To: design team
Subject: kick-off, security patrol robot

Airport and mall operators need an upright, wheeled security patrol robot for kerbside pick-up lanes. It must record waiting vehicles, address their drivers and be seen to be on duty, so that guards need not stand in traffic all shift. We plan 12 a year.

Targets:
- Height 1,550 mm to the top of the sensors. At most 800 mm long, 620 mm wide and 100 kg.
- Turns round within a 900 mm circle.
- Travels at 5 km/h, climbs and holds on a 1:12 ramp, and crosses 10 mm sills.
- Stops from full speed within 1 m on level ground.
- Runs 8 hours from a 48 V battery, moving about half the time.
- Shows pictures at least 400 by 200 mm to the front. Running text to the sides and rear is legible at 12 m.
- Stops when it touches anything ahead or behind, and has hand stops for standing and seated people.
- Stays upright under a sideways push at 1.4 m of 20% of its weight.
- Works in blown rain and at 35 °C.
- A technician can reach tyres, battery and electronics on site without lifting gear. A dead robot can be rolled away by hand.

Our charging dock is fixed. It has two sprung contacts 134 mm above the floor, 68 mm apart, standing 40 mm proud of its face.

We assemble, wire and test in house. Our suppliers cover casting, moulding, machining, printing, sheet metal, welding, plastics forming, composites, painting and circuit boards.

# The design

**1. What the kerb asks of the drive**

I budget 90 kg, or 883 N. A 1:12 ramp takes 883/12 = 74 N, and rolling at 3% takes 26 N, so the climb needs 100 N. A stop at 2 m/s² needs 90 × 2 = 180 N at the tyres. The tall, narrow body makes side stability the hardest target.

**2. Turning inside 900 mm**

Two driven wheels sit at mid-length, with four casters at the corners. The furthest points, on the rear corner bumpers, swing at about 384 mm, so the circle is 0.77 m. With the axle 200 mm further back, the front would swing at over 530 mm and miss the target. Steered wheels would turn as tightly but need more motors.

**3. Keeping both tyres down**

On six wheels, a rigid axle would hang in every dip. Each drive wheel therefore rides on its own trailing arm, 130 mm from pivot to axle. A swing of 6.5° each way gives 130 × sin 6.5° = 14.7 mm.

A soft coil alone would follow dips but let the body lean. I pair it with a stiff polyurethane ride spring:
- The coil gives 2.1 N/mm × 50 mm = 105 N, or 105 × 218/130 = 176 N at the tyre.
- The arm's weight and the ride spring bring this to about 300 N per tyre, to be confirmed on scales.

The casters share the remaining 283 N and have rubber-sprung links.

**4. Drive unit**

A 0.64 Nm servo lies fore and aft under the floor, since two with their gearboxes would not fit end to end between the arms. Its 20:1 right-angle gearbox gives 0.64 × 20 × 0.85 = 10.9 Nm, rated at 10.8. Two 200 mm wheels then push with 216 N. At 150 rpm the robot does 1.57 m/s.

The gearbox does not carry the wheel. A 20 mm stainless axle runs in two 6204 bearings, 20 mm apart between centres, and the wheel's centre is 22 mm outboard. If one wheel carried the whole robot:
- The outer bearing would see 883 × 42/20 = 1.9 kN, against about 6.5 kN static.
- The axle would bend at 883 × 22/785 = 25 MPa.

A 1 Nm spring brake on each motor holds 20 Nm at the wheel. A twist-lock handle behind the rear door opens both brakes by cable.

**5. Touching people gently**

From 1.57 m/s a 2 m/s² stop takes 0.62 m, which no bumper can absorb. The low laser scanner must slow the robot first, to a creep of 0.1 m/s.

The front bumper floats on two sprung rods. Its contact edge opens after 4 mm, and buffers end the travel at 15 mm. The stop from creep takes 0.1²/(2 × 2) = 2.5 mm, leaving 15 - 4 - 2.5 = 8.5 mm, or 85 ms, for reaction. A creep of 0.15 m/s would leave only about 35 ms. A plain bush at each rod would jam on a corner blow, so each rod runs in a level slot at the front and the beam can swing.

A 65 mm foam bumper guards the tail and leads the main switch by 17 mm. The dock's contacts reach in above it to two nickel-plated copper pads, 50 by 24 mm.

The tail bumper is 272 mm wide, and alone would leave the outer 247 - 136 = 111 mm of the skirt bare on each side. A 30 mm foam bumper therefore wraps each rear corner. It opens after 5 mm and gives 10 more, so from creep 10 - 2.5 = 7.5 mm, or 75 ms, is left for reaction.

**6. Heavy low, light high**

The base is welded S235: a 3 mm floor, two 80 × 40 × 5 mm cross tubes, legs and 8 mm rails. The 13 kg battery lies on the floor between the wheels.

Above stand four 926 mm posts of 30 mm aluminium profile, with sheet decks and diagonal side braces. A welded steel tower would put more weight up high and fix the deck heights.

**7. A shell that opens**

At 12 a year, injection tools for panels this size would hardly be used. I vacuum-form 4 mm ABS, rout it and paint it. Sheet metal would screen the router's antennas. Small shaped pieces are sintered PA12, which needs no tool.

Above the base, all panels but the door are bonded into two shells. The back shell slides on from behind. The front shell lifts off after six screws, and its nine leads part at one floating connector. Each side skirt comes off with two screws and a pull.

**8. Being read**

A 21.5 inch display stands upright behind a clear cover. The ledge that holds the cover leaves about 230 by 469 mm of picture visible. Eleven LED tiles wrap the rear and sides of the head. Seven rows of 3.5 mm dots at 10 mm pitch give 63.5 mm letters, legible at about 12.7 m at 1 mm per 0.2 m.

**9. Power, air and leads**

The listed electronics draw about 109 W, or 121 W through converters. Driving takes 26 N × 1.39 m/s / 0.7 = 52 W, for half the time. That makes 147 W, against 1,440 Wh / 8 h = 180 W. The spare 33 W must cover drivers, brakes, sound and the battery's ageing.

Two fans draw air through the sill vents and the door's baffled slots, and blow out under a cowl. Fuse board, contactor, drivers and safety controller stand on a panel facing the door. Leads climb through grommets in the decks, and those of the motors have slack bows over the arms.

**Making**
- Frame, arms and heavy brackets: laser-cut steel, bent where needed, and sawn steel tube. Bores that must line up are reamed after welding.
- Decks, panel and light brackets: 5052 sheet, laser cut.
- Axles, pins, hubs and housings: turned. Both bearing seats of an axle are cut in one chucking.
- Glazing: laser-cut acrylic for the sign and small windows, formed polycarbonate for the display cover.
- Bought: servos, gearboxes, bearings, tyres, casters, battery, sensors, display, lamps, safety controller, converters, computer and switches.

**Assembly and service**
1. Weld and coat the frame. Hang the drive arms and screw on the casters.
2. Fit the charging block, low scanner, floor camera and tail bumper.
3. Build the upper frame aside, bolt it to the rails and lay the harness.
4. Fit bumper, nose, battery and rear skirt.
5. Slide on the back shell and lower the front shell. Fit the door, test with the wheels raised, then fit the side skirts.

For service, a side skirt opens the tyre and springs, and the door opens the computer and the electronics panel. The battery slides out backward with door and rear skirt off.

**Check against the brief**
- Height: met, 1,550 mm.
- Length: met, about 693 mm over both bumpers.
- Width: met, about 562 mm over the shoulder caps.
- Mass: 90 kg estimated, to be weighed.
- Turning circle: met, 0.77 m.
- Speed: met, 5.7 km/h.
- Ramp: met, 100 N needed of 216 N, at a grip of 100/600 = 0.17; the brakes hold 400 N.
- 10 mm sill: to be tested. If the two tyres carried all the weight they would need 441 N × 43.6 mm = 19.2 Nm each, within the 20 Nm peak by only 4%. That margin is gone at 94 kg, and a heavier robot needs more peak torque. From rest the edge needs a grip of about 0.5.
- Stop within 1 m: 0.77 m with 0.1 s reaction, to be tested. It needs a friction of about 0.4, because braking lifts the trailing arms and tips weight onto the front casters. On a wet ramp it will run further, so the computer slows it on ramps, which the inertial unit feels, to a speed still to be set by test.
- Eight hours: to be tested. The 147 W alone use 147/180 = 82% of a new pack. The draw of drivers, brakes and sound must be added, and a larger pack fitted if too little is left for ageing.
- Picture: met, 469 by 230 mm. Content must keep 19 mm side margins.
- Text: met by its size; its brightness in sunlight is to be tested.
- Recording vehicles and addressing drivers: not shown. Cameras ahead, a microphone and two speakers are fitted; the range of the pictures and the loudness over traffic are to be worked out.
- Stop on touch: to be tested at all bumpers. Even from creep, the front one meets its buffers unless the drives react within 85 ms, and the rear corners allow 75 ms. Missed for low things at the rear corners, such as a shoe: below 110 mm they pass under the bumpers there and meet the skirt. Those bumpers must reach down to 50 mm, as the tail bumper does. So must the middle of the front one, where a notch about 200 mm wide lets things below 78 mm through to the floor camera, which then needs another outlook. Missed too for overhangs such as a car's mirror, which meet the body first. The body needs contact edges behind, and how they pass the door and its air slots is to be worked out. In front they would have to cross the display, so a safety-rated sensor that sees to head height must stop it short of overhangs. Its type and place are still to be found.
- Hand stops: met, behind at 720 and 1,416 mm, and in front at 720 mm, below the display. With the two behind alone, a person in front would have to reach over or round.
- Sideways push: missed. It tips at about 883 × 186/1,400 = 117 N, or 13%, and spring lean lowers that. With these tyres and covers, a base at the full 620 mm would reach only 17%. The drive wheels must move out past 0.2 × 1,400 = 280 mm from the middle, on narrower tyres under flatter covers. That leaves 620/2 - 280 = 30 mm a side for half a tyre, its cover and any lean, so the arms must also be tied together against lean. That this fits, and still keeps both tyres down in dips, is to be shown.
- Rain and 35 °C: to be tested. Outside air crosses the electronics, so the power board gets an acrylic coating, with its plugs masked.
- Dock: to be tested. The contacts line up, but at first touch the bumper is only 5 mm short of the dock's face, and that is all the room for pressing them in. The buyer must tell us the travel they need; if it is more, the pads must move rearward.
- Service and rolling by hand: to be tested. Battery, computer, drivers and safety controller come out at the rear, but the converters sit behind the nose, and a tyre change must first take about 300 N off that wheel by hand. The wheel needs a hand lever, and the converters need screws that don't enter from below, over the battery.

**It can still topple, or push on after a touch**

The model that follows doesn't yet have the wider stance with tied arms, the deeper corner bumpers, the closed front notch, the contact edges behind or the head-high sensor. All five hold up its release.

design.py (build123d, millimetres) builds the pieces and their assembly, and ends with product, the parts list, where each made piece names the folder of its shop programs. Its other words: bodies: what moves as one, the first standing still; joins: how the copies of a body hold; joints: a tree, each at 0 in the pose drawn; stops: copies that meet at the end of a range; couples: gears, screws, belts and cables; rolls: how it runs on the floor; springs: their two ends; cables: drawn only; order: each copy with the way it comes from, and how far; show: about six seconds of the product at work; along: threaded on before the wire is fixed; bends: pressed aside as the other moves; yearly: how many are made in a year; spec: the ratings, loads, sizes and flows of such a product; drives: what moves each axis. Part 1 of 5:

FILE: design.py
"""Security patrol robot: a skirted differential-drive base under a tall body with display, running sign and laser scanners.

x points forward, y to the left and z up, from the floor between the drive wheels. Shell pieces are drawn in that frame.
"""

import dataclasses
import functools
import math

from build123d import *


# ---------------------------------------------------------------- shell sizes
WALL = 4  # formed panels
GLAZING = 3
BOND = 0.15  # glue line
GAP = 0.8  # open seam between panels
BED, PANE_LAP, PANEL_LAP, COVER_PLAY = 1, 12, 15, 1.5  # glazing lies on a bed of adhesive; panes and side panels lap behind their openings
FAR = 500  # length of a through cut
SKIRT_Z, SLOT_Z0, SLOT_Z1, SEAM_Z = 45, 184, 216, 385
SILL_Z, COLLAR_Z, RIM_Z0, BAND_Z0, BAND_Z1, RIM_Z1 = 458, 918, 1102, 1148, 1230, 1300
SKIRT_Y, SILL_Y, TAIL_X, SILL_TAIL_X, COLLAR_TAIL_X, RIM_TAIL_X = 247, 237, -326, -318, -288, -342
BACK_Y = 140  # the side panels meet the rear ones here
BAND_SEAM_X, PANE_SEAM = -128, 2
APRON_Z, HOOD_Z = 692, 1316  # bonded joints of the surround, which keep each panel under the router's gantry
SHOULDER_X, SHOULDER_Z, RING_D, RING_FACE_D, RING_BORE, RING_Y = -116, 1008, 148, 122, 90, 243
CAP_D, CAP_Y, CAP_T, CAP_NECK_D, CAP_SHIFT = 92, 280, 10, 50, (-22, -3)
COVER_Z, COVER_D, COVER_T, LIGHT_RING_T = 198, 192, 8, 4
POD_X, POD_Y, POD_Z, POD_W, POD_H, POD_FLARE, POD_HEAD, POD_SINK = 236, 168, 988, 38, 94, 6, 2, 3
PLINTH_Z, PLINTH_W, PLINTH_TAIL, PLINTH_NOSE = 1437, 116, -162, 118
VENT_X, VENT_Z, VENT_L, VENT_H, VENT_PITCH = 5, 411, 196, 32, 55
SIDE_LAMP_X, SIDE_LAMP_Z, SIDE_LAMP_L, SIDE_LAMP_H, SIDE_LAMP_T = 30, 1123, 72, 18, 10
REAR_LAMP_Y, REAR_LAMP_L, REAR_LAMP_H, REAR_LAMP_T = 96, 66, 18, 24
CAMERA_Z, CAMERA_W, CAMERA_H = 1328, 46, 36
BROW_Y, BROW_Z, BROW_W, BROW_H = 66, 1277, 66, 22
MIC_Z, MIC_D = 688, 16
FRONT_STOP_X, FRONT_STOP_Z, STOP_RECESS_D, STOP_SEAT_T = 269, 720, 32, 6  # its flat seat lies sunk behind the curved bezel
ROOF_SCREW_X, ROOF_SCREW_Y, ROOF_SCREW_Z, ROOF_HOLE, ROOF_LEAN, ROOF_YAW = 32, 201, 1314, 6, 15, 2
OUTLET_X, OUTLET_Z, OUTLET_W, OUTLET_H, OUTLET_BOND = -306, 1027, 120, 88, 0.2


@dataclasses.dataclass(frozen=True, eq=False)
class Net:
    """The left half of a skin as a net of corner points: columns run from front to rear and rows upward.

    Each column and row has a blend length: a short one gives a crease, a long one a flowing curve.
    """

    blends: tuple
    rows: list
    columns_used: tuple = (0, 99)
    rows_used: tuple = (0, 99)

    def portion(self, columns=(0, 99), rows=(0, 99)):
        return Net(self.blends, self.rows, columns, rows)


def level(z, *points):
    """A row of a net that lies at one height."""
    return [(x, y, z) for x, y in points]


def facet(y, z):
    """A point on the flat corner facet of the apron."""
    return (284 - 0.7 * (y - 138) - 0.19 * (z - SEAM_Z), y, z)


def flank(x):
    """A point in plan on the upright flank of the navy strip, below the shoulder."""
    return (x, 222 + x / 16)


def cheek(x):
    """A point in plan on the upright cheek of the surround."""
    return (x, 226 - x / 40)


def band(x):
    """A point in plan on the flat side pane of the sign band."""
    return (x, 228 - x / 16)


def brim(x):
    """A point in plan on the upright side of the head rim."""
    return (x, 240 - x / 32)


BASE = Net((0, 90, 90, 30, 25, 25, 20, 8, 20, 45, 0), [
    (0, level(25, (308, 0), (308, 45), (298, 108), (284, 146), (240, 200), (200, 217), (120, 221), (-216, 221), (-296, 168), (-316, 85), (-316, 0))),
    (18, level(108, (318, 0), (318, 45), (308, 108), (293, 148), (252, 212), (212, 238), (120, SKIRT_Y), (-244, SKIRT_Y), (-304, 186), (TAIL_X, 90), (TAIL_X, 0))),
    (20, level(SLOT_Z1, (316, 0), (316, 45), (305, 108), (290, 146), (252, 212), (212, 240), (120, SKIRT_Y), (-240, SKIRT_Y), (-302, 190), (TAIL_X, 90), (TAIL_X, 0))),
    (6, level(344, (315, 0), (315, 45), (302, 106), (287, 140), (239, 209), (195, 239), (120, SKIRT_Y), (-216, SKIRT_Y), (-297, 192), (TAIL_X, 90), (TAIL_X, 0))),
    (0, level(405, (311, 0), (311, 45), (298, 105), (283, 137), (233, 207), (188, 235), (120, 232), (-197, 232), (-287, 186), (-314, 90), (-314, 0)))])
BUMPER = Net((0, 90, 90, 30, 8, 8, 0), [
    (0, level(25, (315, 0), (315, 45), (306, 108), (289, 158), (238, 212), (208, 225), (160, 228))),
    (18, level(108, (326, 0), (326, 45), (317, 108), (300, 168), (250, 229), (222, 245), (160, 250))),
    (4, level(174, (332, 0), (332, 45), (324, 108), (305, 172), (256, 232), (230, 245), (160, 251))),
    (0, level(200, (310, 0), (310, 43), (302, 103), (286, 161), (241, 215), (222, 224), (160, 229)))])
SILL = ((200, SILL_Y), (40, SILL_Y), (-24, SILL_Y), (-203, SILL_Y), (-290, 188), (SILL_TAIL_X, 90), (SILL_TAIL_X, 0))
COLLAR = (flank(200), flank(40), flank(-24), flank(-184), (-254, 156), (COLLAR_TAIL_X, 62), (COLLAR_TAIL_X, 0))
LAMP_TROUGH = (*COLLAR[:4], (-250, 153), (COLLAR_TAIL_X + 6, 60), (COLLAR_TAIL_X + 6, 0))
TRUNK = Net((0, 20, 20, 14, 20, 24, 0), [
    (0, level(365, *SILL)),
    (3, level(443, *SILL)),
    (3, level(460, (200, 233), (40, 234), (-24, 228), (-195, 227), (-278, 179), (-306, 88), (-306, 0))),
    (15, level(870, *COLLAR)),
    (3, level(978, *COLLAR)), (3, level(988, *LAMP_TROUGH)), (3, level(1028, *LAMP_TROUGH)), (3, level(1038, *COLLAR)),
    (4, level(1086, *COLLAR)),
    (0, level(1120, (200, 238), (40, 229), (-24, 234), (-196, 234), (-282, 178), (-324, 92), (-324, 0)))])
NAPE = ((-254, 166), (-298, 78), (-298, 0))
RIM = ((-281, 190), (RIM_TAIL_X, 88), (RIM_TAIL_X, 0))
BAND = (band(-165), (-273, 184), (-332, 85), (-332, 0))
EAVES = ((-262, 168), (-310, 80), (-310, 0))
SURROUND = Net((0, 90, 14, 4, 4, 14, 25, 35, 90, 55, 0), [
    (0, [(313, 0, 365), (313, 55, 365), (297, 114, 365), facet(136, 365), facet(208, 365), *level(365, (194, 236), (60, 240), (-165, 246), *NAPE)]),
    (4, [(297, 0, 620), (297, 62, 620), (256, 124, 626), facet(162, 648), facet(213, 660), *level(660, (128, 229), (40, 232), (-165, 237), *NAPE)]),
    (8, [(274, 0, 654), (274, 52, 654), (226, 116, 668), (196, 180, 700), (166, 214, 710), *level(710, (118, 227), (36, 230), (-165, 235), *NAPE)]),
    (20, level(840, (180, 0), (180, 80), (164, 164), (143, 207), (122, 220), cheek(96), cheek(20), cheek(-165), *NAPE)),
    (55, level(992, (130, 0), (130, 90), (116, 188), (94, 220), (80, 223), cheek(60), cheek(0), cheek(-165), *NAPE)),
    (4, level(1098, (174, 0), (174, 90), (160, 194), (126, 220), (112, 222), (96, 223), (20, 229), (-165, 233), (-264, 174), (-312, 82), (-312, 0))),
    (3, level(1120, (182, 0), (182, 90), (168, 195), (133, 220), (119, 221), (102, 222), (20, 232), (-165, 246), *RIM)),
    (3, level(1138, (188, 0), (188, 90), (174, 195), (139, 219), (125, 221), (108, 222), (20, 232), (-165, 246), *RIM)),
    (3, level(1147, (191, 0), (191, 90), (177, 195), (142, 219), band(128), band(110), band(20), *BAND)),
    (3, level(1231, (216, 0), (216, 90), (202, 194), (166, 217), band(152), band(128), band(20), *BAND)),
    (3, level(1241, (218, 0), (218, 90), (204, 193), (169, 217), (154, 219), (130, 221), brim(30), brim(-165), *RIM)),
    (3, level(1270, (225, 0), (225, 90), (210, 190), (176, 215), (160, 217), (125, 220), brim(30), brim(-165), *RIM)),
    (6, [(236, 0, 1285), (234, 85, 1288), (216, 187, 1292), (183, 211, 1301), *level(1302, (165, 212), (120, 213), (30, 215), (-160, 220), *EAVES)]),
    (90, [(244, 0, 1292), (243, 70, 1302), (227, 174, 1324), (195, 201, 1350), (175, 202, 1361), (125, 203, 1386), *level(1389, (30, 206), (-160, 209), *NAPE)]),
    (90, [(250, 0, 1299), (250, 35, 1316), (243, 76, 1354), (213, 88, 1388), (190, 88, 1400), (135, 88, 1428), *level(1432, (30, 89), (-160, 90), (-240, 70), (-270, 35), (-280, 0))]),
    (0, [(253, 0, 1306), (252, 0, 1322), (243, 0, 1354), (213, 0, 1388), (190, 0, 1400), (135, 0, 1428), *level(1432, (30, 0), (-160, 0), (-220, 0), (-240, 0), (-260, 0))])])
ROOF = Net((0, 25, 90, 90, 90, 0), [
    (0, level(1284, (142, 207), (60, 210), (-178, 239), (-280, 174), (-338, 89), (-338, 0))),
    (90, [(142, 197, 1382), (60, 194, 1376), (-118, 166, 1369), (-160, 116, 1370), (-180, 54, 1373), (-180, 0, 1373)]),
    (90, [(142, 86, 1424), (60, 86, 1407), (-100, 76, 1398), (-126, 55, 1397), (-138, 25, 1396), (-138, 0, 1396)]),
    (0, [(142, 0, 1424), (60, 0, 1407), (-64, 0, 1400), (-76, 0, 1399), (-88, 0, 1399), (-100, 0, 1398)])])
BEZEL = Net((0, 90, 16, 5, 0), [
    (0, level(620, (282, 0), (282, 54), (232, 122), (194, 157), (90, 200))),
    (40, level(758, (273, 0), (273, 58), (214, 139), (160, 177), (90, 215))),
    (30, level(990, (260, 0), (260, 62), (214, 152), (100, 205), (88, 222))),
    (30, level(1206, (247, 0), (247, 66), (218, 165), (160, 220), (90, 250))),
    (3, level(1256, (243, 0), (243, 68), (218, 167), (176, 220), (90, 250))),
    (3, level(1262, (238, 0), (238, 68), (218, 167), (178, 220), (90, 250))),
    (3, level(1292, (235, 0), (235, 70), (218, 168), (185, 220), (90, 250))),
    (3, level(1298, (239, 0), (239, 70), (218, 168), (187, 220), (90, 250))),
    (0, level(1385, (230, 0), (230, 70), (214, 168), (187, 220), (90, 250)))])
APRON, CHEEK, HOOD, RIM_BACK = SURROUND.portion((0, 6), (0, 2.5)), SURROUND.portion((1, 9), (1.5, 13)), SURROUND.portion((0, 6), (11, 99)), SURROUND.portion((7, 99), (4.5, 13))
NOSE, BASE_SIDE, BASE_BACK = BASE.portion((0, 6)), BASE.portion((2, 9)), BASE.portion((7, 99))
TRUNK_SIDE, PANEL_SIDE, TRUNK_BACK = TRUNK.portion((0, 5)), TRUNK.portion((0, 5), (1.5, 3.5)), TRUNK.portion((3.5, 99))


def symmetric(half):
    """A front-view outline from the corners of its left half."""
    return [*half, *[(-p[0], *p[1:]) for p in reversed(half)]]


def plan_outline(half):
    """A plan from the corners of its left half."""
    return [*half, *[(p[0], -p[1], *p[2:]) for p in reversed(half)]]


# Trim lines: corners (across, up, radius). Front views are (y, z), side views (x, z), plans (x, y).
BEZEL_OPENING = symmetric([(136, 644, 45), (201, 985, 600), (205, 1215, 600), (193, 1322, 62), (82, 1364, 330)])
DISPLAY_WINDOW = symmetric([(125, 752, 20), (125, 1249, 20)])
BUMPER_NOTCH = symmetric([(116, 25), (100, 78, 16)])
STRIP_EDGE = [(186, 365), (-52, RIM_Z0, 62), (-FAR, RIM_Z0)]
BAND_WINDOW = [(-FAR, BAND_Z0), (76, BAND_Z0, 16), (98, BAND_Z1, 8), (-FAR, BAND_Z1)]
HOOD_EDGE = [(45, RIM_Z1), (132, 1440)]
ROOF_OPENING = [(-FAR, RIM_Z1), (*HOOD_EDGE[0], 28), HOOD_EDGE[1], (-FAR, HOOD_EDGE[1][1])]
CHEEK_FRONT = [(216, 660), (102.5, 990, 140), (149, 1124, 300), (193, 1282, 200), (214, 1340), (FAR, 1340), (FAR, 660)]
ROOF_Z, ROOF_NOSE = RIM_Z1 + BOND, 130
BEZEL_TAIL_X, HOOD_LIP_X, COLLAR_LIP_X = 114, 232, -302  # lands on edges that would run out sharp
PANEL_OPENING = [(-FAR, SILL_Z + 5), (10, SILL_Z + 5, 24), (-112, COLLAR_Z, 32), (-FAR, COLLAR_Z)]
NOSE_EDGE = [(232, SLOT_Z1 - 16), (174, SEAM_Z + 20)]
BUMPER_EDGE = [(181, SKIRT_Z - 20), (226, SLOT_Z0 + 16)]
SKIRT_SEAM = [(-216, SKIRT_Z - 20), (-242, 108), (-242, SLOT_Z1), (-216, 344), (-197, SEAM_Z + 20)]  # on the crease of the rear corners
SLOT_END_X, SLOT_LIP_Z, SLOT_LIP_SLOPE, SLOT_LIP_DEPTH = 102, 172, 35, 10
RECESS = [(142, 432), (190, 478), (206, 612), (172, 632)]  # corners (y, z) on the facet
RECESS_DEPTH, RECESS_SLOPE, RECESS_EASE = 10, 40, 1.2
# Seals: diameter, and the left half of the seam that each follows
BEZEL_SEAL = (8, [(273, 0, 645), (271, 32, 642), (260, 71, 642), (242, 107, 643), (228, 126, 650), (191, 153, 721), (153, 172, 839), (125, 188, 916), (111, 196, 962), (111, 197, 988), (111, 201, 1021),
                  (119, 202, 1050), (131, 203, 1083), (158, 204, 1171), (178, 201, 1236), (184, 199, 1255), (193, 195, 1293), (202, 183, 1318), (216, 137, 1345), (222, 85, 1359), (225, 0, 1364)])
ROOF_SEAL = (8, [(122, 0, 1422), (120, 73, 1418), (119, 120, 1408), (117, 144, 1401), (90, 189, 1364), (71, 200, 1340), (62, 204, 1327), (45, 210, 1300),
                 *level(1298, (29, 211), (13, 211), (-52, 213), (-109, 215), (-149, 214), (-181, 204), (-236, 171), (-292, 103), (-306, 0))])
FLANK_SEAL = (12, [(176, 229, 390), (162, 227, 441), (147, 226, 497), (104, 224, 618), (62, 220, 759), (28, 218, 863), (-10, 219, 986), (-24, 220, 1029), (-38, 222, 1067), (-82, 225, 1103),
                   (-122, 227, 1103), (-158, 225, 1104), (-178, 220, 1106), (-226, 190, 1105), (-259, 162, 1106), (-283, 131, 1105), (-297, 103, 1105), (-308, 0, 1101)])
DOOR_SEAL = (10, [(-284, 137, 465), (-270, 137, 659), (-263, 137, 753), (-257, 137, 835), (-254, 137, 885),
                  *level(915, (-256, 132), (-264, 110), (-268, 99), (-279, 66), (-282, 38), (-282, 27))])

# ---------------------------------------------------------------- stock and standard sizes
T15, T19, T30, T48, T64, T79, T95 = 1.52, 1.9, 3.04, 4.76, 6.35, 7.94, 9.53  # sheet and plate
PITCH = {3: 0.5, 4: 0.7, 5: 0.8, 6: 1, 8: 1.25, 10: 1.5, 12: 1.75}
CLEAR = {3: 3.4, 3.5: 4.2, 4: 4.5, 5: 5.5, 6: 6.6, 8: 9, 10: 11}
TAP_DRILL = {5: 4.2, 8: 6.8, 10: 8.5}
CLINCH_HOLE, UNIT_NUT_HOLE, FAN_NUT_HOLE, STANDOFF_HOLE = 6.4, 5.4, 5, 4.2
BEARING_BORE, BEARING_D, BEARING_W = 20, 47, 14  # 6204
KEY_W, KEY_L, KEY_SINK, KEYWAY_TOP = 6, 18, 3.5, 12.8  # DIN 6885 A, on a shaft of 20
FACE, FACE_PILOT, FACE_PCD, MOTOR_SHAFT_D = 60, 50, 70, 14  # 60 mm servo flange
VESA = 100
BUTTON_D, BUTTON_HOLE, NOTCH_D, NOTCH_R, GASKET_T = 22, 22.5, 3.4, 11.3, 1  # IEC 60947-5-1 panel hole with its key notch
GASKET_SQUEEZED = 0.85 * GASKET_T

# ---------------------------------------------------------------- running gear
WHEEL_D, WHEEL_W, RIM_D, HUB_L = 200, 50, 160, 22
AXLE_Z = WHEEL_D / 2
PIVOT_X, PIVOT_D, SWING = 130, 16, 6.5
ARM_Y, ARM_R, ARM_EYE_R, ARM_TAIL_X = 132, 42, 24, -62  # ARM_Y: the inner face, where the gearbox sits
ARM_MID_Y = ARM_Y + T95 / 2
BOSS_Y, BOSS_L, BOSS_D, BUSH_D, BUSH_L, BUSH_FLANGE = 110, 44, 32, 20, 16, 2
LUG_YS = (BOSS_Y - BUSH_FLANGE - 0.3 - T79, BOSS_Y + BOSS_L + BUSH_FLANGE + 0.3)
PIN_GRIP = round(LUG_YS[1] + T79 - LUG_YS[0] + 0.6, 1)
HOUSING_PILOT_L, HOUSING_FLANGE_T, HOUSING_L, HOUSING_D, SEAL_D, SEAL_W, SLEEVE_D = 4.3, 10, 43, 58, 40, 7, 25
HOUSING_Y, BEARING_SEAT_D = ARM_Y + T95 - HOUSING_PILOT_L, BEARING_D + 0.02  # G7: the outer rings slide in, and the gearbox's pilot shuts them in
COLLAR_L, SLEEVE_L, SLEEVE_BORE, AXLE_TAIL, AXLE_THREAD_L = 6, 18, BEARING_BORE + 0.05, 35, 20
BEARING_SPAN = 2 * BEARING_W + COLLAR_L
HUB_Y = HOUSING_Y + BEARING_SPAN + SLEEVE_L
WHEEL_Y = HUB_Y + HUB_L - WHEEL_W / 2
KEY_ZS = (-AXLE_TAIL + 14, BEARING_SPAN + SLEEVE_L + HUB_L / 2 - 1)
GEARBOX_PILOT_L = 5
GEARBOX_L, MOTOR_X, MOTOR_L, BRAKE_L, ENCODER_L = 96, 55, 65, 32, 20  # GEARBOX_L: from its flange to the motor's axis
# The robot stands on its tyres, each with 300 N: 235 from the coil (2.1 N/mm) and the arm's weight, the rest from the ride spring (35 N/mm), which also resists a lean.
# The arms are not tied together: a tyre in a dip leaves its ride spring, and the coil keeps 150 N on it to the end of the droop.
SPRING_X, SPRING_D, SPRING_WIRE, SPRING_L, SPRING_FREE, SPRING_COILS = -88, 40, 3.5, 130, 180, 15
RIDE_D, RIDE_BORE, RIDE_L = 36, 18, 49
SEAT_T, SEAT_D, SPIGOT_L, SEAT_THREAD_L, PRELOAD_L = 5, 44, 26, 18, 90
BUFFER_X, BUFFER_D, BUFFER_H = -134, 20, 18
CASTER_SPOTS = {"front": (215, 120), "rear": (-220, 135)}  # as far out as they can swivel inside the bumper and the skirts
CASTER_H, CASTER_D, CASTER_W, TRAIL, CASTER_PLATE_T = 103, 75, 25, 25, 4
# Each caster's wheel rides on a link with a rubber spring: 80 N as it stands, 15 N/mm, 7 of bump and 5 of droop.
LINK_L, LINK_RISE, LINK_LEVER, LINK_SWING, LINK_STOP_R, LINK_STOP_D, FORK_T = 45, 6, 26, (-6, 9), 24, 6, 3
CUSHION_D, CUSHION_L, CUSHION_FREE = 24, 30, 33
CASTER_BOLTS = [(u * 51.5 / 2, v * 61 / 2) for u in (1, -1) for v in (1, -1)]
FACE_BOLTS = [(u * FACE_PCD / math.sqrt(8), v * FACE_PCD / math.sqrt(8)) for u in (1, -1) for v in (1, -1)]

# ---------------------------------------------------------------- frames
TUBE_X, TUBE_W, TUBE_H, TUBE_WALL, TUBE_R, TUBE_L = 220, 80, 40, 5, 8, 360
TUBE_Z = CASTER_H + T95
FLOOR_Z0 = TUBE_Z + TUBE_H
FLOOR_Z = FLOOR_Z0 + T30
LEG_X, LEG_W, LEG_WALL, LEG_R, LEG_L, LEG_VENT_D, LEG_VENT_Z = 170, 30, 2, 3, 145, 4, 25
RAIL_L, RAIL_W, RAIL_DOWEL_X, DOWEL_SEAT = 384, 40, -20, 7.98
RAIL_Z0 = FLOOR_Z + LEG_L
POWER_Z0 = RAIL_Z0 + T79
POWER_Z = POWER_Z0 + T48
POST_W, POST_L, POST_XS, POST_Y = 30, 926, (80, -170), 103
POSTS = [(x, s * POST_Y) for x in POST_XS for s in (1, -1)]
POST_SIDE_Y, POST_FOOT_L, POST_FOOT_T, POST_FOOT_HOLE = POST_Y + POST_W / 2, 36, 4.5, 22
BRACE_ZS, BRACE_BAR = (445, 875), 24
PANEL_X, PANEL_ZS = POST_XS[0] - POST_W / 2 - T30, (504, 688, 872)  # the power panel faces the door, and braces the front posts
LOWER_Z, MIDDLE_Z, TOP_Z = 414, 930, POWER_Z + POST_L + T30  # top faces of the decks
ANGLE_LEG, ANGLE_HOLE, ANGLE_W = 34, 22, 26
BRACKET_FOOT, BRACKET_LEG, BRACKET_W, BRACKET_HOLE, DECK_SHORT = 44, 24, 40, 32, 18  # DECK_SHORT: from a deck's edge to the panel
KEEPER_GAP, KEEPER_HOLE, KEEPER_DROP, SKIRT_PEG_D, SKIRT_PEG_BARB = 20, 44, 24, 16, 0.6  # KEEPER_GAP, KEEPER_HOLE: from the skirt
RING_PLUG_X, RING_PLUG_L, RING_PLUG_D, RING_PLUG_H = -70, 50, 14, 9
ROD_L, ROD_D, ROD_THREAD_L, RODS = 179, 12, 14, [(x, s * 26) for x in (48, -104) for s in (1, -1)]
TURRET_Z = TOP_Z + ROD_L + T48
PLINTH_SCREWS = [(x, s * 29) for x in (65, -58) for s in (1, -1)]
STOP_FOOT_Z = 2 * AXLE_Z - FLOOR_Z0
STOP_WEB_Y, STOP_SCREW_YS = 108, (58, 78)
BATTERY_L, BATTERY_W, BATTERY_H, CLAMP_Y, CLAMP_HOLE = 380, 190, 140, 30, 25
BUMPER_TRAVEL, BUMPER_STOP_Y = 15, 108  # the contact strip opens after 4; the rest is the stopping way from the creep of 0.1 m/s
TUBE_FRONT, TUBE_BACK, BEAM_Z = TUBE_X + TUBE_W / 2, TUBE_X - TUBE_W / 2, TUBE_Z + TUBE_H / 2
BEAM_X, BEAM_L, BEAM_H, BEAM_SCREWS = TUBE_FRONT + BUFFER_H + BUMPER_TRAVEL, 296, 32, [(u * 92, v * 8) for u in (1, -1) for v in (1, -1)]
# Each rod is loose in a short bush behind the cross tube, and runs in a level slot before it: a blow on a corner swings the beam about the far rod, and can't cock it.
GUIDE_Y, GUIDE_BORE, GUIDE_HOLE, GUIDE_FLANGE, GUIDE_TAIL, GUIDE_THREAD_L = 136, 13, 15, 1, 5, 14
GUIDE_SLOT_L, GUIDE_SLOT_W, GUIDE_PLATE_T, GUIDE_SCREWS, ROD_WASHER_T = 24, 12, 3, (22, 35), 2.5
BUMPER_YAW, BUMPER_YAW_SLIDE = 3.3, 8.5  # after a blow on a corner; the strip opens at 1.3 degrees
GUIDE_D, GUIDE_GRIP = GUIDE_SLOT_W - 0.25, BEAM_X - TUBE_BACK + GUIDE_FLANGE
RETURN_D, RETURN_WIRE, RETURN_L, RETURN_FREE, RETURN_COILS = 16, 1.1, BEAM_X - TUBE_FRONT - GUIDE_PLATE_T - ROD_WASHER_T, 39, 5  # 0.9 N/mm and 10 N each
EDGE_L, EDGE_W, EDGE_H, EDGE_RAIL_T, EDGE_SCREWS = 160, 25, 32, 2, [(88, 0), (-88, 0)]
TAIL_PAD_X, TAIL_PAD_Z, TAIL_PAD_L, TAIL_PAD_H, TAIL_PAD_T, TAIL_PAD_TAPS = -296, 70, 272, 40, 65, [(40, 0), (-40, 0)]  # opens after 5, and gives 12 more before the main switch or the head's rims are met
CORNER_PAD_T, CORNER_PAD_Z, CORNER_PAD_H, CORNER_PAD_Y, CORNER_LEAD_Y = 30, 130, 40, 139, 165  # carries on where the tail bumper ends, but its lower edge is 60 higher
FLOOR_CAMERA_X, FLOOR_CAMERA_DROP, FLOOR_CAMERA_TILT = 256, 48, 10
FLOOR_CAMERA_TAPS, FLOOR_CAMERA_SCREWS = [(22.5, 0), (-22.5, 0)], [(228, 20), (228, -20)]
BLOCK_X, BLOCK_SCREWS = -320, [(-286, 62), (-286, -62)]
LOW_SCANNER_X, LOW_SCANNER_SCREWS = 272, [(8, 18), (8, -18)]
NOSE_SCREWS, APRON_PEGS, PEG_D = [(276, 56), (276, -56)], [(274, 20), (274, -20)], 12
WING_X, WING_Y, WING_YAW, CLEAT_WASHER_T = 228, 214, 50, 1.2  # where a cleat holds each wing of the nose
DISPLAY_X, DISPLAY_T, DISPLAY_Z, DISPLAY_W, DISPLAY_H = 152, 35, 993, 292, 495  # 21.5 inch, upright
TILE, TILE_T, TILE_PITCH, TILE_SCREW, CARRIER_X, CARRIER_H = 80, 12, 83, 24, -295, 92
TILE_HEADINGS = (21, 44, 67, 93.5, 93.5)  # from the rear tile round to the side
SIGN_Z = (BAND_Z0 + BAND_Z1) / 2
CAMERA_X, CAMERA_FOOT_SCREWS = 193, [(122, 70), (122, -70)]
CLEAT_T, LAP = 6, 20  # LAP: of a bonded strap on each of its two panels
PRONG_Y, PRONG_W, PRONG_SLOT_X = 53, 16, -302  # the door's foot drops into two slots of the lower deck
GUSSET_L, GUSSET_H, GUSSET_SPREAD = 41, 60, 10
GUARD_X, GUARD_Y, GUARD_W, GUARD_H = 106, 170, 130, 100
MUDGUARD_Y, MUDGUARD_Z, MUDGUARD_W, MUDGUARD_TAIL = 199, 228, 76, -116
GROMMET_HOLE, FLOOR_HOLE, TURRET_HOLE = 42, 20, 20  # each passes a USB or M12 plug
POWER_RISER, DATA_RISER, FRONT_RISER, MOTOR_WAY, TURRET_WAY = (-212, 62), (-212, -62), (122, 42), (36, 92), (4, 78)
PANEL_RISERS, PANEL_WAY, RELEASE_WAY = [(8, 58 * k) for k in (0, 1, -1)], (522, 0), (116, 103)
FAN_X, FAN_Y, FAN_Z, FAN_W, FAN_H, FAN_GUARD_T, FAN_SCREWS = -262, 30.5, 1035, 60, 25, 1.6, [(25, 25), (-25, -25)]
BOARD_Z, BOARD_L, BOARD_W, BOARD_T, STANDOFF_L = 716, 150, 88, 1.6, 12
BOARD_HOLES = [(u * 70, v * 39) for u in (1, 0, -1) for v in (1, -1)]
BOARD_PLUGS = {"supply": (-20, 32), "drive": (50, 32), "24 V": (24, -36), "12 V": (40, -36), "5 V": (56, -36),
               "charge": (-60, -28), "docked": (-42, -36), "precharge coil": (-28, -36), "precharge": (11.5, -36)}
CONTROLS_Y, RELEASE_Z, RESET_Z = 58, 800, 855

DRIVER_SOCKETS, CONVERTER_SOCKETS = [(-44, 10), (-44, -10), (-18, 0), (20, 0), (44, 0)], [(-24, 0), (24, 14), (24, -14), (-24, 18)]
# Bought units: level of their deck or panel, place, size, and the sockets on their tops.
UNITS = {
    "Left driver": (PANEL_X, (590, 66), (118, 76, 34), DRIVER_SOCKETS),
    "Right driver": (PANEL_X, (590, -66), (118, 76, 34), DRIVER_SOCKETS),
    "Contactor": (PANEL_X, (610, 0), (60, 48, 44), [(18, 11), (-18, 11), (-18, -11), (18, -11), (0, 0)]),
    "Safety controller": (PANEL_X, (822, -36), (70, 110, 40), [(u, 17 * k - 42.5) for u in (-22, 22, 0) for k in range(6)]),
    "Converter 24 V": (POWER_Z, (172, 72), (74, 58, 30), CONVERTER_SOCKETS),
    "Converter 12 V": (POWER_Z, (172, 0), (74, 58, 30), CONVERTER_SOCKETS),
    "Converter 5 V": (POWER_Z, (172, -72), (74, 58, 30), CONVERTER_SOCKETS),
    "Fuse holder": (FLOOR_Z, (-275, -134), (26, 68, 26), [(0, -20), (0, 20)]),
    "Computer": (LOWER_Z, (-102, 0), (150, 160, 62), [(u, 17 * k) for u in (62, -62) for k in range(-4, 5)]),
    "Inertial unit": (LOWER_Z, (66, 0), (40, 48, 20), [(6, 0)]),
    "Router": (MIDDLE_Z, (-122, -42), (100, 70, 30), [(-38, -14), (38, 0)]),
    "Amplifier": (MIDDLE_Z, (-122, 42), (100, 70, 30), [(-38, 0), (38, 0), (6, 20), (6, -20)]),
    "Lamp controller": (MIDDLE_Z, (-6, 0), (90, 150, 28), [*[(u, 20 * k) for u in (33, -33) for k in range(-3, 4)], (0, 0)]),
}
SOCKET_D, SOCKET_H = 13, 8
SMA_D, SMA_PITCH, SMA_L = 6.35, 25.4 / 36, 8  # SMA jack, 1/4-36 UNS
ROUTER_H, ANTENNAS, ANTENNA_D, ANTENNA_L = UNITS["Router"][2][2], [(-32, 24), (32, -24)], 10, 110  # mobile and Wi-Fi, behind the plastic shell
FLANGED, FLANGE_L, FLANGE_T = ("Left driver", "Right driver", "Contactor", "Safety controller", "Computer"), 10, 3  # these unscrew through the open door

# ---------------------------------------------------------------- turret
SCANNER_X, SCANNER_D, SCANNER_PAD, SCANNER_DOWEL_Y = -5, 103, 3, 44.45
SCANNER_BANDS = (19, 38, 15)  # base, window, cap
SCANNER_Z, SCANNER_SEAT_Z = PLINTH_Z + SCANNER_PAD, TURRET_Z + 1.5
SCANNER_TOP = SCANNER_Z + sum(SCANNER_BANDS)
TURRET_STOP_Z = 1416
COWL_X0, COWL_X1, COWL_W, COWL_H = -100, -66, 54, 22
PLINTH_LEADS = [(-132, -24), (-83, 10)]  # where the leads of scanner and top camera go in
# All leads of the front shell end in one floating plug, which mates as the shell comes down and parts as it lifts
HEAD_PLUG_X, HEAD_PLUG_L, HEAD_PLUG_W, HEAD_PLUG_H, HEAD_PLUG_TAIL, HEAD_PLUG_FLANGE = -170, 72, 22, 26, 14, 4  # HEAD_PLUG_H: from deck to carrier
HEAD_PLUG_SCREWS, HEAD_PEGS, HEAD_PEG_L = [(HEAD_PLUG_X, 45), (HEAD_PLUG_X, -45)], [(HEAD_PLUG_X, 72), (HEAD_PLUG_X, -72)], 45


# ---------------------------------------------------------------- places
def facing(origin, normal, x_dir=None):
    """A place whose z axis is the normal."""
    return Location(Plane(origin, x_dir=x_dir, z_dir=normal))


def on_wall(plan, x, side, z, depth=WALL + BOND):
    """A place depth under an upright side wall, with x outward."""
    yaw = math.degrees(math.atan(plan(1)[1] - plan(0)[1]))
    return Pos(x, side * plan(x)[1], z) * Rot(Z=side * (90 + yaw)) * Pos(-depth, 0, 0)


def on_tail(x, y, z):
    """A place on the inside of a rear panel, with x outward."""
    return Pos(x + WALL + BOND, y, z) * Rot(Z=180)


def skirt(x):
    return (x, SKIRT_Y)


def sill(x):
    return (x, SILL_Y)


def base_facet(column, z):
    """The plan of the skirt's facet behind a column of its net, at a height near the floor plate."""
    low, high = ([Vector(p) for p in row] for _, row in BASE.rows[1:3])
    a, b = (low[k] + (high[k] - low[k]) * ((z - low[k].Z) / (high[k].Z - low[k].Z)) for k in (column, column + 1))
    return lambda x: (x, a.Y + (b.Y - a.Y) * (x - a.X) / (b.X - a.X))


SIDES = {1: "Left", -1: "Right"}
# Shell brackets: the panel that each is bonded to, and its place on a deck
BRACKETS = [
    *[(f"{hand} skirt", on_wall(plan, x, s, FLOOR_Z0) * Rot(X=180)) for s, hand in SIDES.items() for plan, x in ((skirt, -160), (base_facet(5, FLOOR_Z0 - BRACKET_LEG / 2), 163))],
    *[(f"{hand} strip", on_wall(plan, x, s, z)) for s, hand in SIDES.items() for plan, x, z in ((sill, -130, LOWER_Z), (sill, 130, LOWER_Z), (flank, -36, MIDDLE_Z))],
    ("Rear skirt", on_tail(TAIL_X, -29, POWER_Z)), ("Rear sill", on_tail(SILL_TAIL_X, 0, LOWER_Z))]
COLLAR_BRACKET_PLACE = on_tail(COLLAR_TAIL_X, 0, MIDDLE_Z)
CORNER_BRACKETS = [on_wall(base_facet(7, FLOOR_Z + BRACKET_LEG / 2), -272, s, FLOOR_Z) for s in SIDES]  # of the rear skirt
NOSE_WINGS = [Pos(WING_X, s * WING_Y, POWER_Z) * Rot(Z=s * WING_YAW) for s in SIDES]  # x outward
# A side skirt is screwed from below, and its head is held by two pegs, so that it pulls off with the body on
KEEPERS = {s: [on_wall(skirt, x, s, POWER_Z) for x in (-170, 78)] for s in SIDES}
PANEL_PLACE = facing((PANEL_X, 0, 0), (-1, 0, 0), (0, 0, 1))  # x up, z toward the door
ROOF_BRACKETS = [Pos(ROOF_SCREW_X, s * ROOF_SCREW_Y, TOP_Z) * Rot(Z=s * (90 - ROOF_YAW)) for s in SIDES]  # x outward
ROOF_SCREW = Pos(0, 0, ROOF_SCREW_Z - TOP_Z) * Rot(Y=90 - ROOF_LEAN)  # from its bracket's place, on the inside of the roof


def carrier_corners():
    """The corners of the sign carrier's mid-line, from the rear tile round the left side."""
    corners = [Vector(CARRIER_X, TILE_PITCH / 2)]
    for heading in TILE_HEADINGS:
        corners.append(corners[-1] + Vector(0, TILE_PITCH).rotate(Axis.Z, -heading))
    return corners


CARRIER = carrier_corners()
# The middle of each tile's seat on the carrier's mid-line, with x outward.
TILE_SEATS = [Pos(CARRIER_X, 0) * Rot(Z=180), *[Pos((a.X + b.X) / 2, s * (a.Y + b.Y) / 2) * Rot(Z=s * (180 - heading)) for s in SIDES for a, b, heading in zip(CARRIER, CARRIER[1:], TILE_HEADINGS)]]
HANGERS = [TILE_SEATS[k] * Pos(-T15 / 2 - BOND, 0, TOP_Z - T30) * Rot(X=180) for k in (2, 5, 7, 10)]


# ---------------------------------------------------------------- skins
def blended(lines, blends, used):
    """Rounds the corners of parallel polylines alike: their Bezier points, and the index span of each straight or blend in use."""
    count = len(blends)
    steps, spans = [(0, 0)], []
    for k in range(count - 1):
        length = sum((line[k + 1] - line[k]).length for line in lines) / len(lines)
        room = max(length, blends[k] + blends[k + 1])
        if k:
            steps += [(k, 0), (k, blends[k] / room)]
            spans += [(len(steps) - 3, len(steps))] * (used[0] <= k <= used[1])
        if blends[k] + blends[k + 1] < length:
            steps.append((k, 1 - blends[k + 1] / room))
            spans += [(len(steps) - 2, len(steps))] * (used[0] <= k + 0.5 <= used[1])
    return [[line[k] + (line[k + 1] - line[k]) * t for k, t in steps] for line in lines], spans


def surface(net, depth):
    """The Bezier points of a net's surface, moved inward by depth, with their row and column spans."""
    rows, across = blended([[Vector(p) for p in row] for _, row in net.rows], net.blends, net.columns_used)
    columns, upward = blended(list(zip(*rows)), [blend for blend, _ in net.rows], net.rows_used)
    grid = list(zip(*columns))

    def moved(i, j):
        point, normals = grid[i][j], []
        for a, b in ((1, 1), (1, -1), (-1, 1), (-1, -1)):
            if 0 <= i + a < len(grid) and 0 <= j + b < len(grid[0]):
                up, along, diagonal = grid[i + a][j] - point, grid[i][j + b] - point, grid[i + a][j + b] - point
                folded = abs(point.Y) + abs(up.Y) + abs(along.Y) < 1e-6
                normals.append(((along - up).cross(diagonal) if folded else along.cross(up)).normalized() * a * b)
        mean = sum(normals, Vector())
        mean = Vector(mean.X, mean.Y if abs(point.Y) > 1e-6 else 0, mean.Z).normalized()
        return point - mean * (depth * len(normals) / sum(n.dot(mean) for n in normals))

    first_row, first_column = upward[0][0], across[0][0]
    points = [[moved(i, j) for j in range(first_column, across[-1][1])] for i in range(first_row, upward[-1][1])]
    return points, [(a - first_row, b - first_row) for a, b in upward], [(a - first_column, b - first_column) for a, b in across]


def between(outer, inner, upward, across, whole):
    """The solid between two grids of Bezier points; whole adds the right half."""
    patches = [[row[c:d] for row in grid[a:b]] for grid in (outer, inner) for a, b in upward for c, d in across]
    patches += [[outer[i][c:d], inner[i][c:d]] for i in (0, -1) for c, d in across]
    patches += [[[row[j] for row in grid[a:b]] for grid in (outer, inner)] for j in (0, -1) for a, b in upward]
    if whole:
        patches = [patch for patch in patches if any(abs(p.Y) > 1e-6 for row in patch for p in row)]
        patches += [[[Vector(p.X, -p.Y, p.Z) for p in row] for row in patch] for patch in patches]
    return Solid(Shell([Face.make_bezier_surface(patch) for patch in patches]))


def skin(net, wall=WALL, depth=0, whole=False):
    """A sheet of even wall that lies depth under a net's surface."""
    outer, upward, across = surface(net, depth)
    return between(outer, surface(net, depth + wall)[0], upward, across, whole)


def buck(net, depth, base, whole=False):
    """All that lies between a net's surface, moved inward by depth, and a base plane."""
    top, upward, across = surface(net, depth)
    foot = [[p - base.z_dir * (p - base.origin).dot(base.z_dir) for p in row] for row in top]
    return between(top, foot, upward, across, whole)


def lining(net, shift):
    """A layer on the inside of a panel, as thick as the shift."""
    outer, upward, across = surface(net, WALL + BOND)
    return between(outer, [[p + shift for p in row] for row in outer], upward, across, False)


SIDE = Plane.XZ  # sketches in side view; its normal points to the right


def outline(corners, grow=0):
    """A sketch through corners (u, v) or (u, v, radius), grown or shrunk all round."""
    points, turns = [Vector(corner[:2]) for corner in corners], []
    for before, point, after, corner in zip(points[-1:] + points, points, points[1:] + points, corners):
        a, b = (before - point).normalized(), (after - point).normalized()
        half, radius = math.radians(a.get_angle(b)) / 2, sum(corner[2:])
        turns.append([point + a * (radius / math.tan(half)), point + (a + b).normalized() * (radius / math.sin(half) - radius), point + b * (radius / math.tan(half))] if radius else [point])
    edges = [Edge.make_line(a[-1], b[0]) for a, b in zip(turns, turns[1:] + turns)] + [Edge.make_three_point_arc(*turn) for turn in turns if len(turn) == 3]
    with BuildSketch() as sketch:
        make_face(edges)
        if grow:
            offset(amount=grow, kind=Kind.INTERSECTION)
    return sketch.sketch


def oblong(u, v, width, height, radius):
    """The corners of a rounded rectangle about (u, v)."""
    return [(u + a * width / 2, v + b * height / 2, radius) for a, b in ((-1, -1), (1, -1), (1, 1), (-1, 1))]


def discs(holes):
    """A sketch of round holes (u, v, diameter)."""
    with BuildSketch() as sketch:
        for u, v, d in holes:
            with Locations((u, v)):
                Circle(d / 2)
    return sketch.sketch


def trim(sketch, plane, mode=Mode.SUBTRACT):
    """Cuts the part in hand right through with a sketch laid on a plane."""
    extrude(plane * sketch, amount=FAR, dir=plane.z_dir, both=True, mode=mode)


def crop(x=(-FAR, FAR), y=(-FAR, FAR), z=(0, 4 * FAR)):
    """Keeps what lies of the part in hand between these limits."""
    with Locations((x[0], y[0], z[0])):
        Box(x[1] - x[0], y[1] - y[0], z[1] - z[0], align=Align.MIN, mode=Mode.INTERSECT)


def other_hand(left):
    """The right-hand piece to a left-hand one."""
    with BuildPart() as part:
        add(left.mirror(Plane.XZ))
    return part.part


# ---------------------------------------------------------------- features, each applied to the part in hand
def block(x, y, z, mode=Mode.ADD):
    """A box between limits."""
    with Locations((x[0], y[0], z[0])):
        Box(x[1] - x[0], y[1] - y[0], z[1] - z[0], align=Align.MIN, mode=mode)


def pad(sketch, start, end, plane=Plane.XY, mode=Mode.ADD):
    """A sketch extruded between two levels over a plane."""
    extrude(plane.offset(start) * sketch, amount=end - start, dir=plane.z_dir, mode=mode)


def boss(d, start, end, plane=Plane.XY, at=((0, 0),), mode=Mode.ADD):
    """Cylinders between two levels over a plane."""
    pad(discs([(u, v, d) for u, v in at]), start, end, plane, mode)


def bore(d, start=-FAR, end=FAR, plane=Plane.XY, at=((0, 0),)):
    """Holes between two levels over a plane."""
    boss(d, start, end, plane, at, Mode.SUBTRACT)


def turned(profile, mode=Mode.ADD, place=Location()):
    """A profile of (radius, z) revolved about z."""
    revolve(place * (Plane.XZ * outline(profile)), Axis(place), mode=mode)


def blind_thread(d, length, place=Location()):
    """A tapped hole along z from the place, drilled three pitches deeper."""
    r, depth = TAP_DRILL[d] / 2, length + 3 * PITCH[d]
    turned([(0, 0), (d / 2, 0), (d / 2, length), (r, length), (r, depth), (0, depth + 0.6 * r)], Mode.SUBTRACT, place)


def plate(width, height, radius, u=0, v=0):
    """A sketch of a rounded rectangle."""
    return outline(oblong(u, v, width, height, radius))


def hexagon(flats):
    with BuildSketch() as sketch:
        RegularPolygon(flats / 2, 6, major_radius=False)
    return sketch.sketch


def folded(mid_line, t):
    """The section of a strip of thickness t, bent at the corners (x, y) or (x, y, inside radius) of its mid-line."""
    points, radii = [Vector(p[:2]) for p in mid_line], [bend_radius(t, *p[2:]) for p in mid_line]
    ways = [(b - a).normalized() for a, b in zip(points, points[1:])]
    flanks = []
    for side in (1, -1):
        corners = []
        for point, radius, a, b in zip(points, radii, [ways[0], *ways], [*ways, ways[-1]]):
            corner = point + (a + b).rotate(Axis.Z, 90) * (side * t / 2 / (1 + a.dot(b)))
            turn = a.cross(b).Z * side
            corners.append((corner.X, corner.Y, radius + t * (turn < 0)) if turn else (corner.X, corner.Y))
        flanks += corners[::side]
    return outline(flanks)


def strip(t, width, mid_line):
    pad(folded(mid_line, t), -width / 2, width / 2)


def bend_radius(t, given=0):
    return given or round(1.25 * t, 1)


# ---------------------------------------------------------------- formed panels
def recess(depth, rise):
    """The two dents of the apron as they lie depth under the skin, from their floors to rise above the facets."""
    corners = [Vector(facet(y, z)) for y, z in RECESS]
    plane = Plane(corners[0], z_dir=(corners[1] - corners[0]).cross(corners[3] - corners[0]))
    flat = [tuple(plane.to_local_coords(corner))[:2] for corner in corners]
    gentle = math.radians(RECESS_SLOPE / 2)
    sections, grow, h = [(rise / math.tan(gentle) + depth / math.sin(gentle), rise)], 0, 0
    for fall, slope, following in ((RECESS_EASE, gentle, 2 * gentle), (RECESS_DEPTH - 2 * RECESS_EASE, 2 * gentle, gentle), (RECESS_EASE, gentle, 0)):
        grow, h, mean, mitre = grow - fall / math.tan(slope), h - fall, (slope + following) / 2, depth / math.cos(gentle / 2)
        sections.append((grow + mitre * math.sin(mean), h - mitre * math.cos(mean)))
    with BuildPart() as dent:
        loft([plane.offset(h) * outline(flat, grow) for grow, h in sections], ruled=True)
        mirror(about=Plane.XZ)
    return dent.part


BEHIND_SURROUND = [*STRIP_EDGE, (-FAR, 365)]
SIDE_LAMP_SLOT = oblong(SIDE_LAMP_X, SIDE_LAMP_Z, SIDE_LAMP_L, SIDE_LAMP_H, 6)


def behind(edge):
    """The corners of all that lies behind a slanted edge in side view."""
    return [edge[0][:2], edge[1][:2], (-FAR, edge[1][1]), (-FAR, edge[0][1])]


def make_apron():
    with BuildPart() as part:
        add(skin(APRON, whole=True))
        add(recess(WALL, 0.5 - WALL))
        add(recess(0, 0.5), mode=Mode.SUBTRACT)
        crop(z=(SEAM_Z + GAP, APRON_Z - BOND))
        trim(outline(BEZEL_OPENING), Plane.YZ)
        trim(outline(behind(STRIP_EDGE)), SIDE)
    return part.part


@functools.cache
def make_left_cheek():
    with BuildPart() as part:
        add(skin(CHEEK))
        crop(y=(BACK_Y, FAR), z=(APRON_Z, HOOD_Z))
        trim(Sketch() + [outline(corners) for corners in (CHEEK_FRONT, BEHIND_SURROUND, BAND_WINDOW, ROOF_OPENING, SIDE_LAMP_SLOT)], SIDE)
    return part.part


def make_right_cheek():
    return other_hand(make_left_cheek())


def make_hood():
    with BuildPart() as part:
        add(skin(HOOD, whole=True))
        trim(outline(BEZEL_OPENING), Plane.YZ)
        crop(x=(-FAR, HOOD_LIP_X), z=(HOOD_Z + BOND, 4 * FAR))
        trim(outline(behind(HOOD_EDGE)), SIDE)
    return part.part


def make_head_rim():
    with BuildPart() as part:
        add(skin(RIM_BACK, whole=True))
        crop(y=(-BACK_Y + BOND, BACK_Y - BOND), z=(BAND_Z1, RIM_Z1))
    return part.part


def make_lower_rim():
    with BuildPart() as part:
        add(skin(RIM_BACK, whole=True))
        crop(y=(-BACK_Y + BOND, BACK_Y - BOND), z=(RIM_Z0, BAND_Z0))
    return part.part


def pane_line(x):
    """A point in plan on the middle of the side pane."""
    return (x, band(x)[1] - WALL - BED - GLAZING / 2)


REAR_BAND = (GLAZING, BAND_Z1 - BAND_Z0 + 2 * PANE_LAP, plan_outline([pane_line(BAND_SEAM_X - PANE_SEAM), (*pane_line(-162), 107), (-237, 194.5, 285), (-325.5, 107, 173)]))
PANE_PLACES = {s: on_wall(band, 0, s, 0, WALL + BED + GLAZING * (s < 0)) * Rot(Z=-90 * s) * Rot(X=90) for s in SIDES}


def make_rear_band():
    with BuildPart() as part:
        strip(*REAR_BAND)
    return part.part


def make_side_pane():
    with BuildPart() as part:
        extrude(outline(BAND_WINDOW, PANE_LAP), amount=GLAZING, dir=(0, 0, 1))
        crop(x=(BAND_SEAM_X, FAR), y=(0, 4 * FAR), z=(-1, FAR))
    return part.part


def make_band_bed():
    """Fills the laps of the sign's three panes behind the rims, and the two seams between the panes"""
    inside, upward, across = surface(SURROUND.portion((4.5, 99), (6.5, 10.5)), WALL)
    t, height, mid_line = REAR_BAND
    panes = plan_outline([pane_line(FAR), *[(x, y, radius + t / 2) for x, y, radius in mid_line[1:4]]])
    with BuildPart() as part:
        add(between(inside, [[Vector(max(p.X, 0.9 * p.X), 0.9 * p.Y, p.Z) for p in row] for row in inside], upward, across, True))
        trim(outline(BAND_WINDOW, PANE_LAP - 2) - outline(BAND_WINDOW, 0.5), SIDE, Mode.INTERSECT)
        pad(outline(panes, t / 2), RIM_Z0, RIM_Z1, mode=Mode.SUBTRACT)
        for place in PANE_PLACES.values():
            pad(plate(PANE_SEAM, height - 6, 0, BAND_SEAM_X - PANE_SEAM / 2, SIGN_Z), -0.5, t + 0.5, Plane(place))
    return part.part


ROOF_HATCH = oblong(-32, 0, 224, 92, 24)  # under the plinth


def make_roof():
    with BuildPart() as part:
        add(skin(ROOF, whole=True))
        crop(x=(-FAR, ROOF_NOSE), z=(ROOF_Z, 4 * FAR))
        trim(outline(ROOF_HATCH), Plane.XY.offset(ROOF_Z))
        for place in ROOF_BRACKETS:
            bore(ROOF_HOLE, -WALL, 2 * WALL, Plane(place * ROOF_SCREW))
    return part.part


CAMERA_WINDOW = oblong(0, CAMERA_Z, CAMERA_W, CAMERA_H, 9)
BROW_WINDOWS = [oblong(s * BROW_Y, BROW_Z, BROW_W, BROW_H, 7) for s in (1, -1)]

BEZEL_HOLES = [(0, MIC_Z, MIC_D), (0, FRONT_STOP_Z, STOP_RECESS_D), (POD_Y, POD_Z, 14), (-POD_Y, POD_Z, 14)]  # microphone, front stop, and the leads of the two front lamps


@functools.cache
def make_bezel():
    with BuildPart() as part:
        add(skin(BEZEL, whole=True))
        crop(x=(BEZEL_TAIL_X, FAR))
        trim(outline(BEZEL_OPENING, -GAP), Plane.YZ, Mode.INTERSECT)
        for corners in (DISPLAY_WINDOW, CAMERA_WINDOW, *BROW_WINDOWS):
            trim(outline(corners), Plane.YZ)
        trim(discs(BEZEL_HOLES), Plane.YZ)
    return part.part


@functools.cache
def make_display_cover():
    with BuildPart() as part:
        add(skin(BEZEL, GLAZING, whole=True))
        trim(outline(DISPLAY_WINDOW, -COVER_PLAY), Plane.YZ, Mode.INTERSECT)
    return part.part


LEDGE_LAP = 10


def make_cover_ledge():
    """Bonded behind the bezel, it makes the rebate that the display cover lies in"""
    with BuildPart() as part:
        add(skin(BEZEL, GLAZING, WALL + BED, whole=True))
        trim(outline([corner[:2] for corner in DISPLAY_WINDOW], LEDGE_LAP) - outline(DISPLAY_WINDOW, -LEDGE_LAP), Plane.YZ, Mode.INTERSECT)
    return part.part


def make_cover_bed():
    """Bonds the ledge behind the bezel and the cover onto the ledge, and fills the play round the cover"""
    with BuildPart() as part:
        add(skin(BEZEL, WALL, BED, whole=True))
        trim(outline(DISPLAY_WINDOW, LEDGE_LAP - 1) - outline(DISPLAY_WINDOW, 1 - LEDGE_LAP), Plane.YZ, Mode.INTERSECT)
        add([make_display_cover(), make_bezel()], mode=Mode.SUBTRACT)
    return part.part


VENT_OPENING = [(VENT_X + a * (VENT_L / 2 - 8 * (b > 0)), VENT_Z + b * VENT_H / 2, 6) for a, b in ((-1, -1), (1, -1), (1, 1), (-1, 1))]
RING_SCREWS = [(u * 39, v * 39) for u in (1, -1) for v in (1, -1)]
STRIP_HOLES = [(SHOULDER_X, SHOULDER_Z, RING_BORE), *[(SHOULDER_X + u, SHOULDER_Z + v, 4.2) for u, v in RING_SCREWS]]


@functools.cache
def make_left_strip():
    with BuildPart() as part:
        add(skin(TRUNK_SIDE))
        crop(y=(BACK_Y, FAR), z=(SEAM_Z + GAP, 4 * FAR))
        trim(outline(BEHIND_SURROUND, -GAP), SIDE, Mode.INTERSECT)
        for corners in (PANEL_OPENING, VENT_OPENING):
            trim(outline(corners), SIDE)
        trim(discs(STRIP_HOLES), SIDE)
    return part.part


def make_right_strip():
    return other_hand(make_left_strip())


@functools.cache
def make_left_side_panel():
    with BuildPart() as part:
        add(skin(PANEL_SIDE, depth=WALL + BOND))
        crop(y=(BACK_Y, FAR))
        trim(outline(PANEL_OPENING, PANEL_LAP), SIDE, Mode.INTERSECT)
    return part.part


def make_right_side_panel():
    return other_hand(make_left_side_panel())


def button_hole(z):
    return [(0, z, BUTTON_HOLE), (0, z + NOTCH_R, NOTCH_D)]


BACK = (-BACK_Y + GAP, BACK_Y - GAP)
REAR_LAMP_SLOTS = [oblong(s * REAR_LAMP_Y, SHOULDER_Z, REAR_LAMP_L, REAR_LAMP_H, 6) for s in (1, -1)]
DOOR_LOCK_Z = 897
DOOR_STOP_Z = 720
DOOR_HOLES = [(0, DOOR_LOCK_Z, 5.5), *button_hole(DOOR_STOP_Z)]
DOOR_LOUVRES = [oblong(0, 535 + 20 * k, 150, 9, 4) for k in range(4)]  # air inlet
OUTLET_OPENING = oblong(0, FAN_Z, 108, 52, 20)


def make_rear_collar():
    with BuildPart() as part:
        add(skin(TRUNK_BACK, whole=True))
        crop(x=(COLLAR_LIP_X, FAR), y=BACK, z=(COLLAR_Z, RIM_Z0 - GAP))
        for corners in (*REAR_LAMP_SLOTS, OUTLET_OPENING):
            trim(outline(corners), Plane.YZ)
    return part.part


def make_rear_door():
    with BuildPart() as part:
        add(skin(TRUNK_BACK, whole=True))
        crop(y=BACK, z=(SILL_Z + GAP, COLLAR_Z - GAP))
        trim(discs(DOOR_HOLES) + [outline(corners) for corners in DOOR_LOUVRES], Plane.YZ)
    return part.part


def make_rear_sill():
    with BuildPart() as part:
        add(skin(TRUNK_BACK, whole=True))
        crop(y=BACK, z=(SEAM_Z + GAP, SILL_Z))
    return part.part


SKIRT_FRONT = [BUMPER_EDGE[0], (216, SLOT_Z0 - 16), (196, SLOT_Z0), (SLOT_END_X, SLOT_Z0, 8), (SLOT_END_X, SLOT_Z1, 8), (227, SLOT_Z1),
               NOSE_EDGE[1], (FAR, NOSE_EDGE[1][1]), (FAR, BUMPER_EDGE[0][1])]  # the bumper's wings slide back over it
COVER_SCREWS = [(0, 56), (48, -28), (-48, -28)]
LIGHT_RING_LEAD_Z = COVER_Z + 86
SKIRT_HOLES = [*[(u, COVER_Z + v, 4.2) for u, v in COVER_SCREWS], (0, LIGHT_RING_LEAD_Z, 10)]
SONARS, SONAR_Z, SONAR_D = (-110, -40, 40, 110), 285, 18
SWITCH_Z, CONTACT_Y, CONTACT_Z = 235, 34, 134
CONTACT_WINDOW = oblong(0, CONTACT_Z, 126, 30, 5)
REAR_SKIRT_HOLES = [*[(y, SONAR_Z, SONAR_D) for y in SONARS], *button_hole(SWITCH_Z), *[(s * CORNER_LEAD_Y, CORNER_PAD_Z, 8) for s in SIDES]]
TAIL_NOTCH = oblong(0, TAIL_PAD_Z - 15, TAIL_PAD_L + 4, TAIL_PAD_H + 34, 10)
BEHIND_SKIRT = [*SKIRT_SEAM, (-FAR, SKIRT_SEAM[-1][1]), (-FAR, SKIRT_SEAM[0][1])]


def slot_groove(depth):
    """The groove in the left skirt, as it lies depth under the skin. The scanner slot is cut out of it, and its lower flank stays as a bevelled lip."""
    slope, half, length = math.radians(SLOT_LIP_SLOPE), 18, 160
    mouth = on_wall(base_facet(5, SLOT_LIP_Z), SLOT_END_X - 2, 1, SLOT_LIP_Z + half, 0) * facing((0, 0, 0), (1, 0, 0), (0, -1, 0))
    with BuildPart() as groove:
        loft([Plane(mouth).offset(h) * outline(oblong(length / 2, 0, length, 2 * half, 17), h / math.tan(slope) + depth / math.sin(slope)) for h in (1 - depth, -SLOT_LIP_DEPTH - depth)], ruled=True)
    return groove.part


@functools.cache
def make_left_skirt():
    with BuildPart() as part:
        add(slot_groove(WALL))
        add(buck(BASE_SIDE, WALL / 2, Plane.XZ), mode=Mode.INTERSECT)
        add(skin(BASE_SIDE))
        add(slot_groove(0), mode=Mode.SUBTRACT)
        crop(z=(SKIRT_Z, SEAM_Z))
        trim(outline(SKIRT_FRONT, GAP) + outline(BEHIND_SKIRT, GAP) + discs(SKIRT_HOLES), SIDE)
    return part.part


def make_right_skirt():
    return other_hand(make_left_skirt())


def make_rear_skirt():
    with BuildPart() as part:
        add(skin(BASE_BACK, whole=True))
        crop(z=(SKIRT_Z, SEAM_Z))
        trim(outline(BEHIND_SKIRT), SIDE, Mode.INTERSECT)
        trim(outline(CONTACT_WINDOW) + outline(TAIL_NOTCH) + discs(REAR_SKIRT_HOLES), Plane.YZ)
    return part.part


def make_nose():
    with BuildPart() as part:
        add(skin(NOSE, whole=True))
        crop(z=(SLOT_Z1, SEAM_Z))
        trim(outline(behind(NOSE_EDGE)), SIDE)
    return part.part


def make_bumper_cover():
    with BuildPart() as part:
        add(skin(BUMPER, whole=True))
        crop(z=(SKIRT_Z, SLOT_Z0))
        trim(outline(behind(BUMPER_EDGE)), SIDE)
        trim(outline(BUMPER_NOTCH), Plane.YZ)
    return part.part
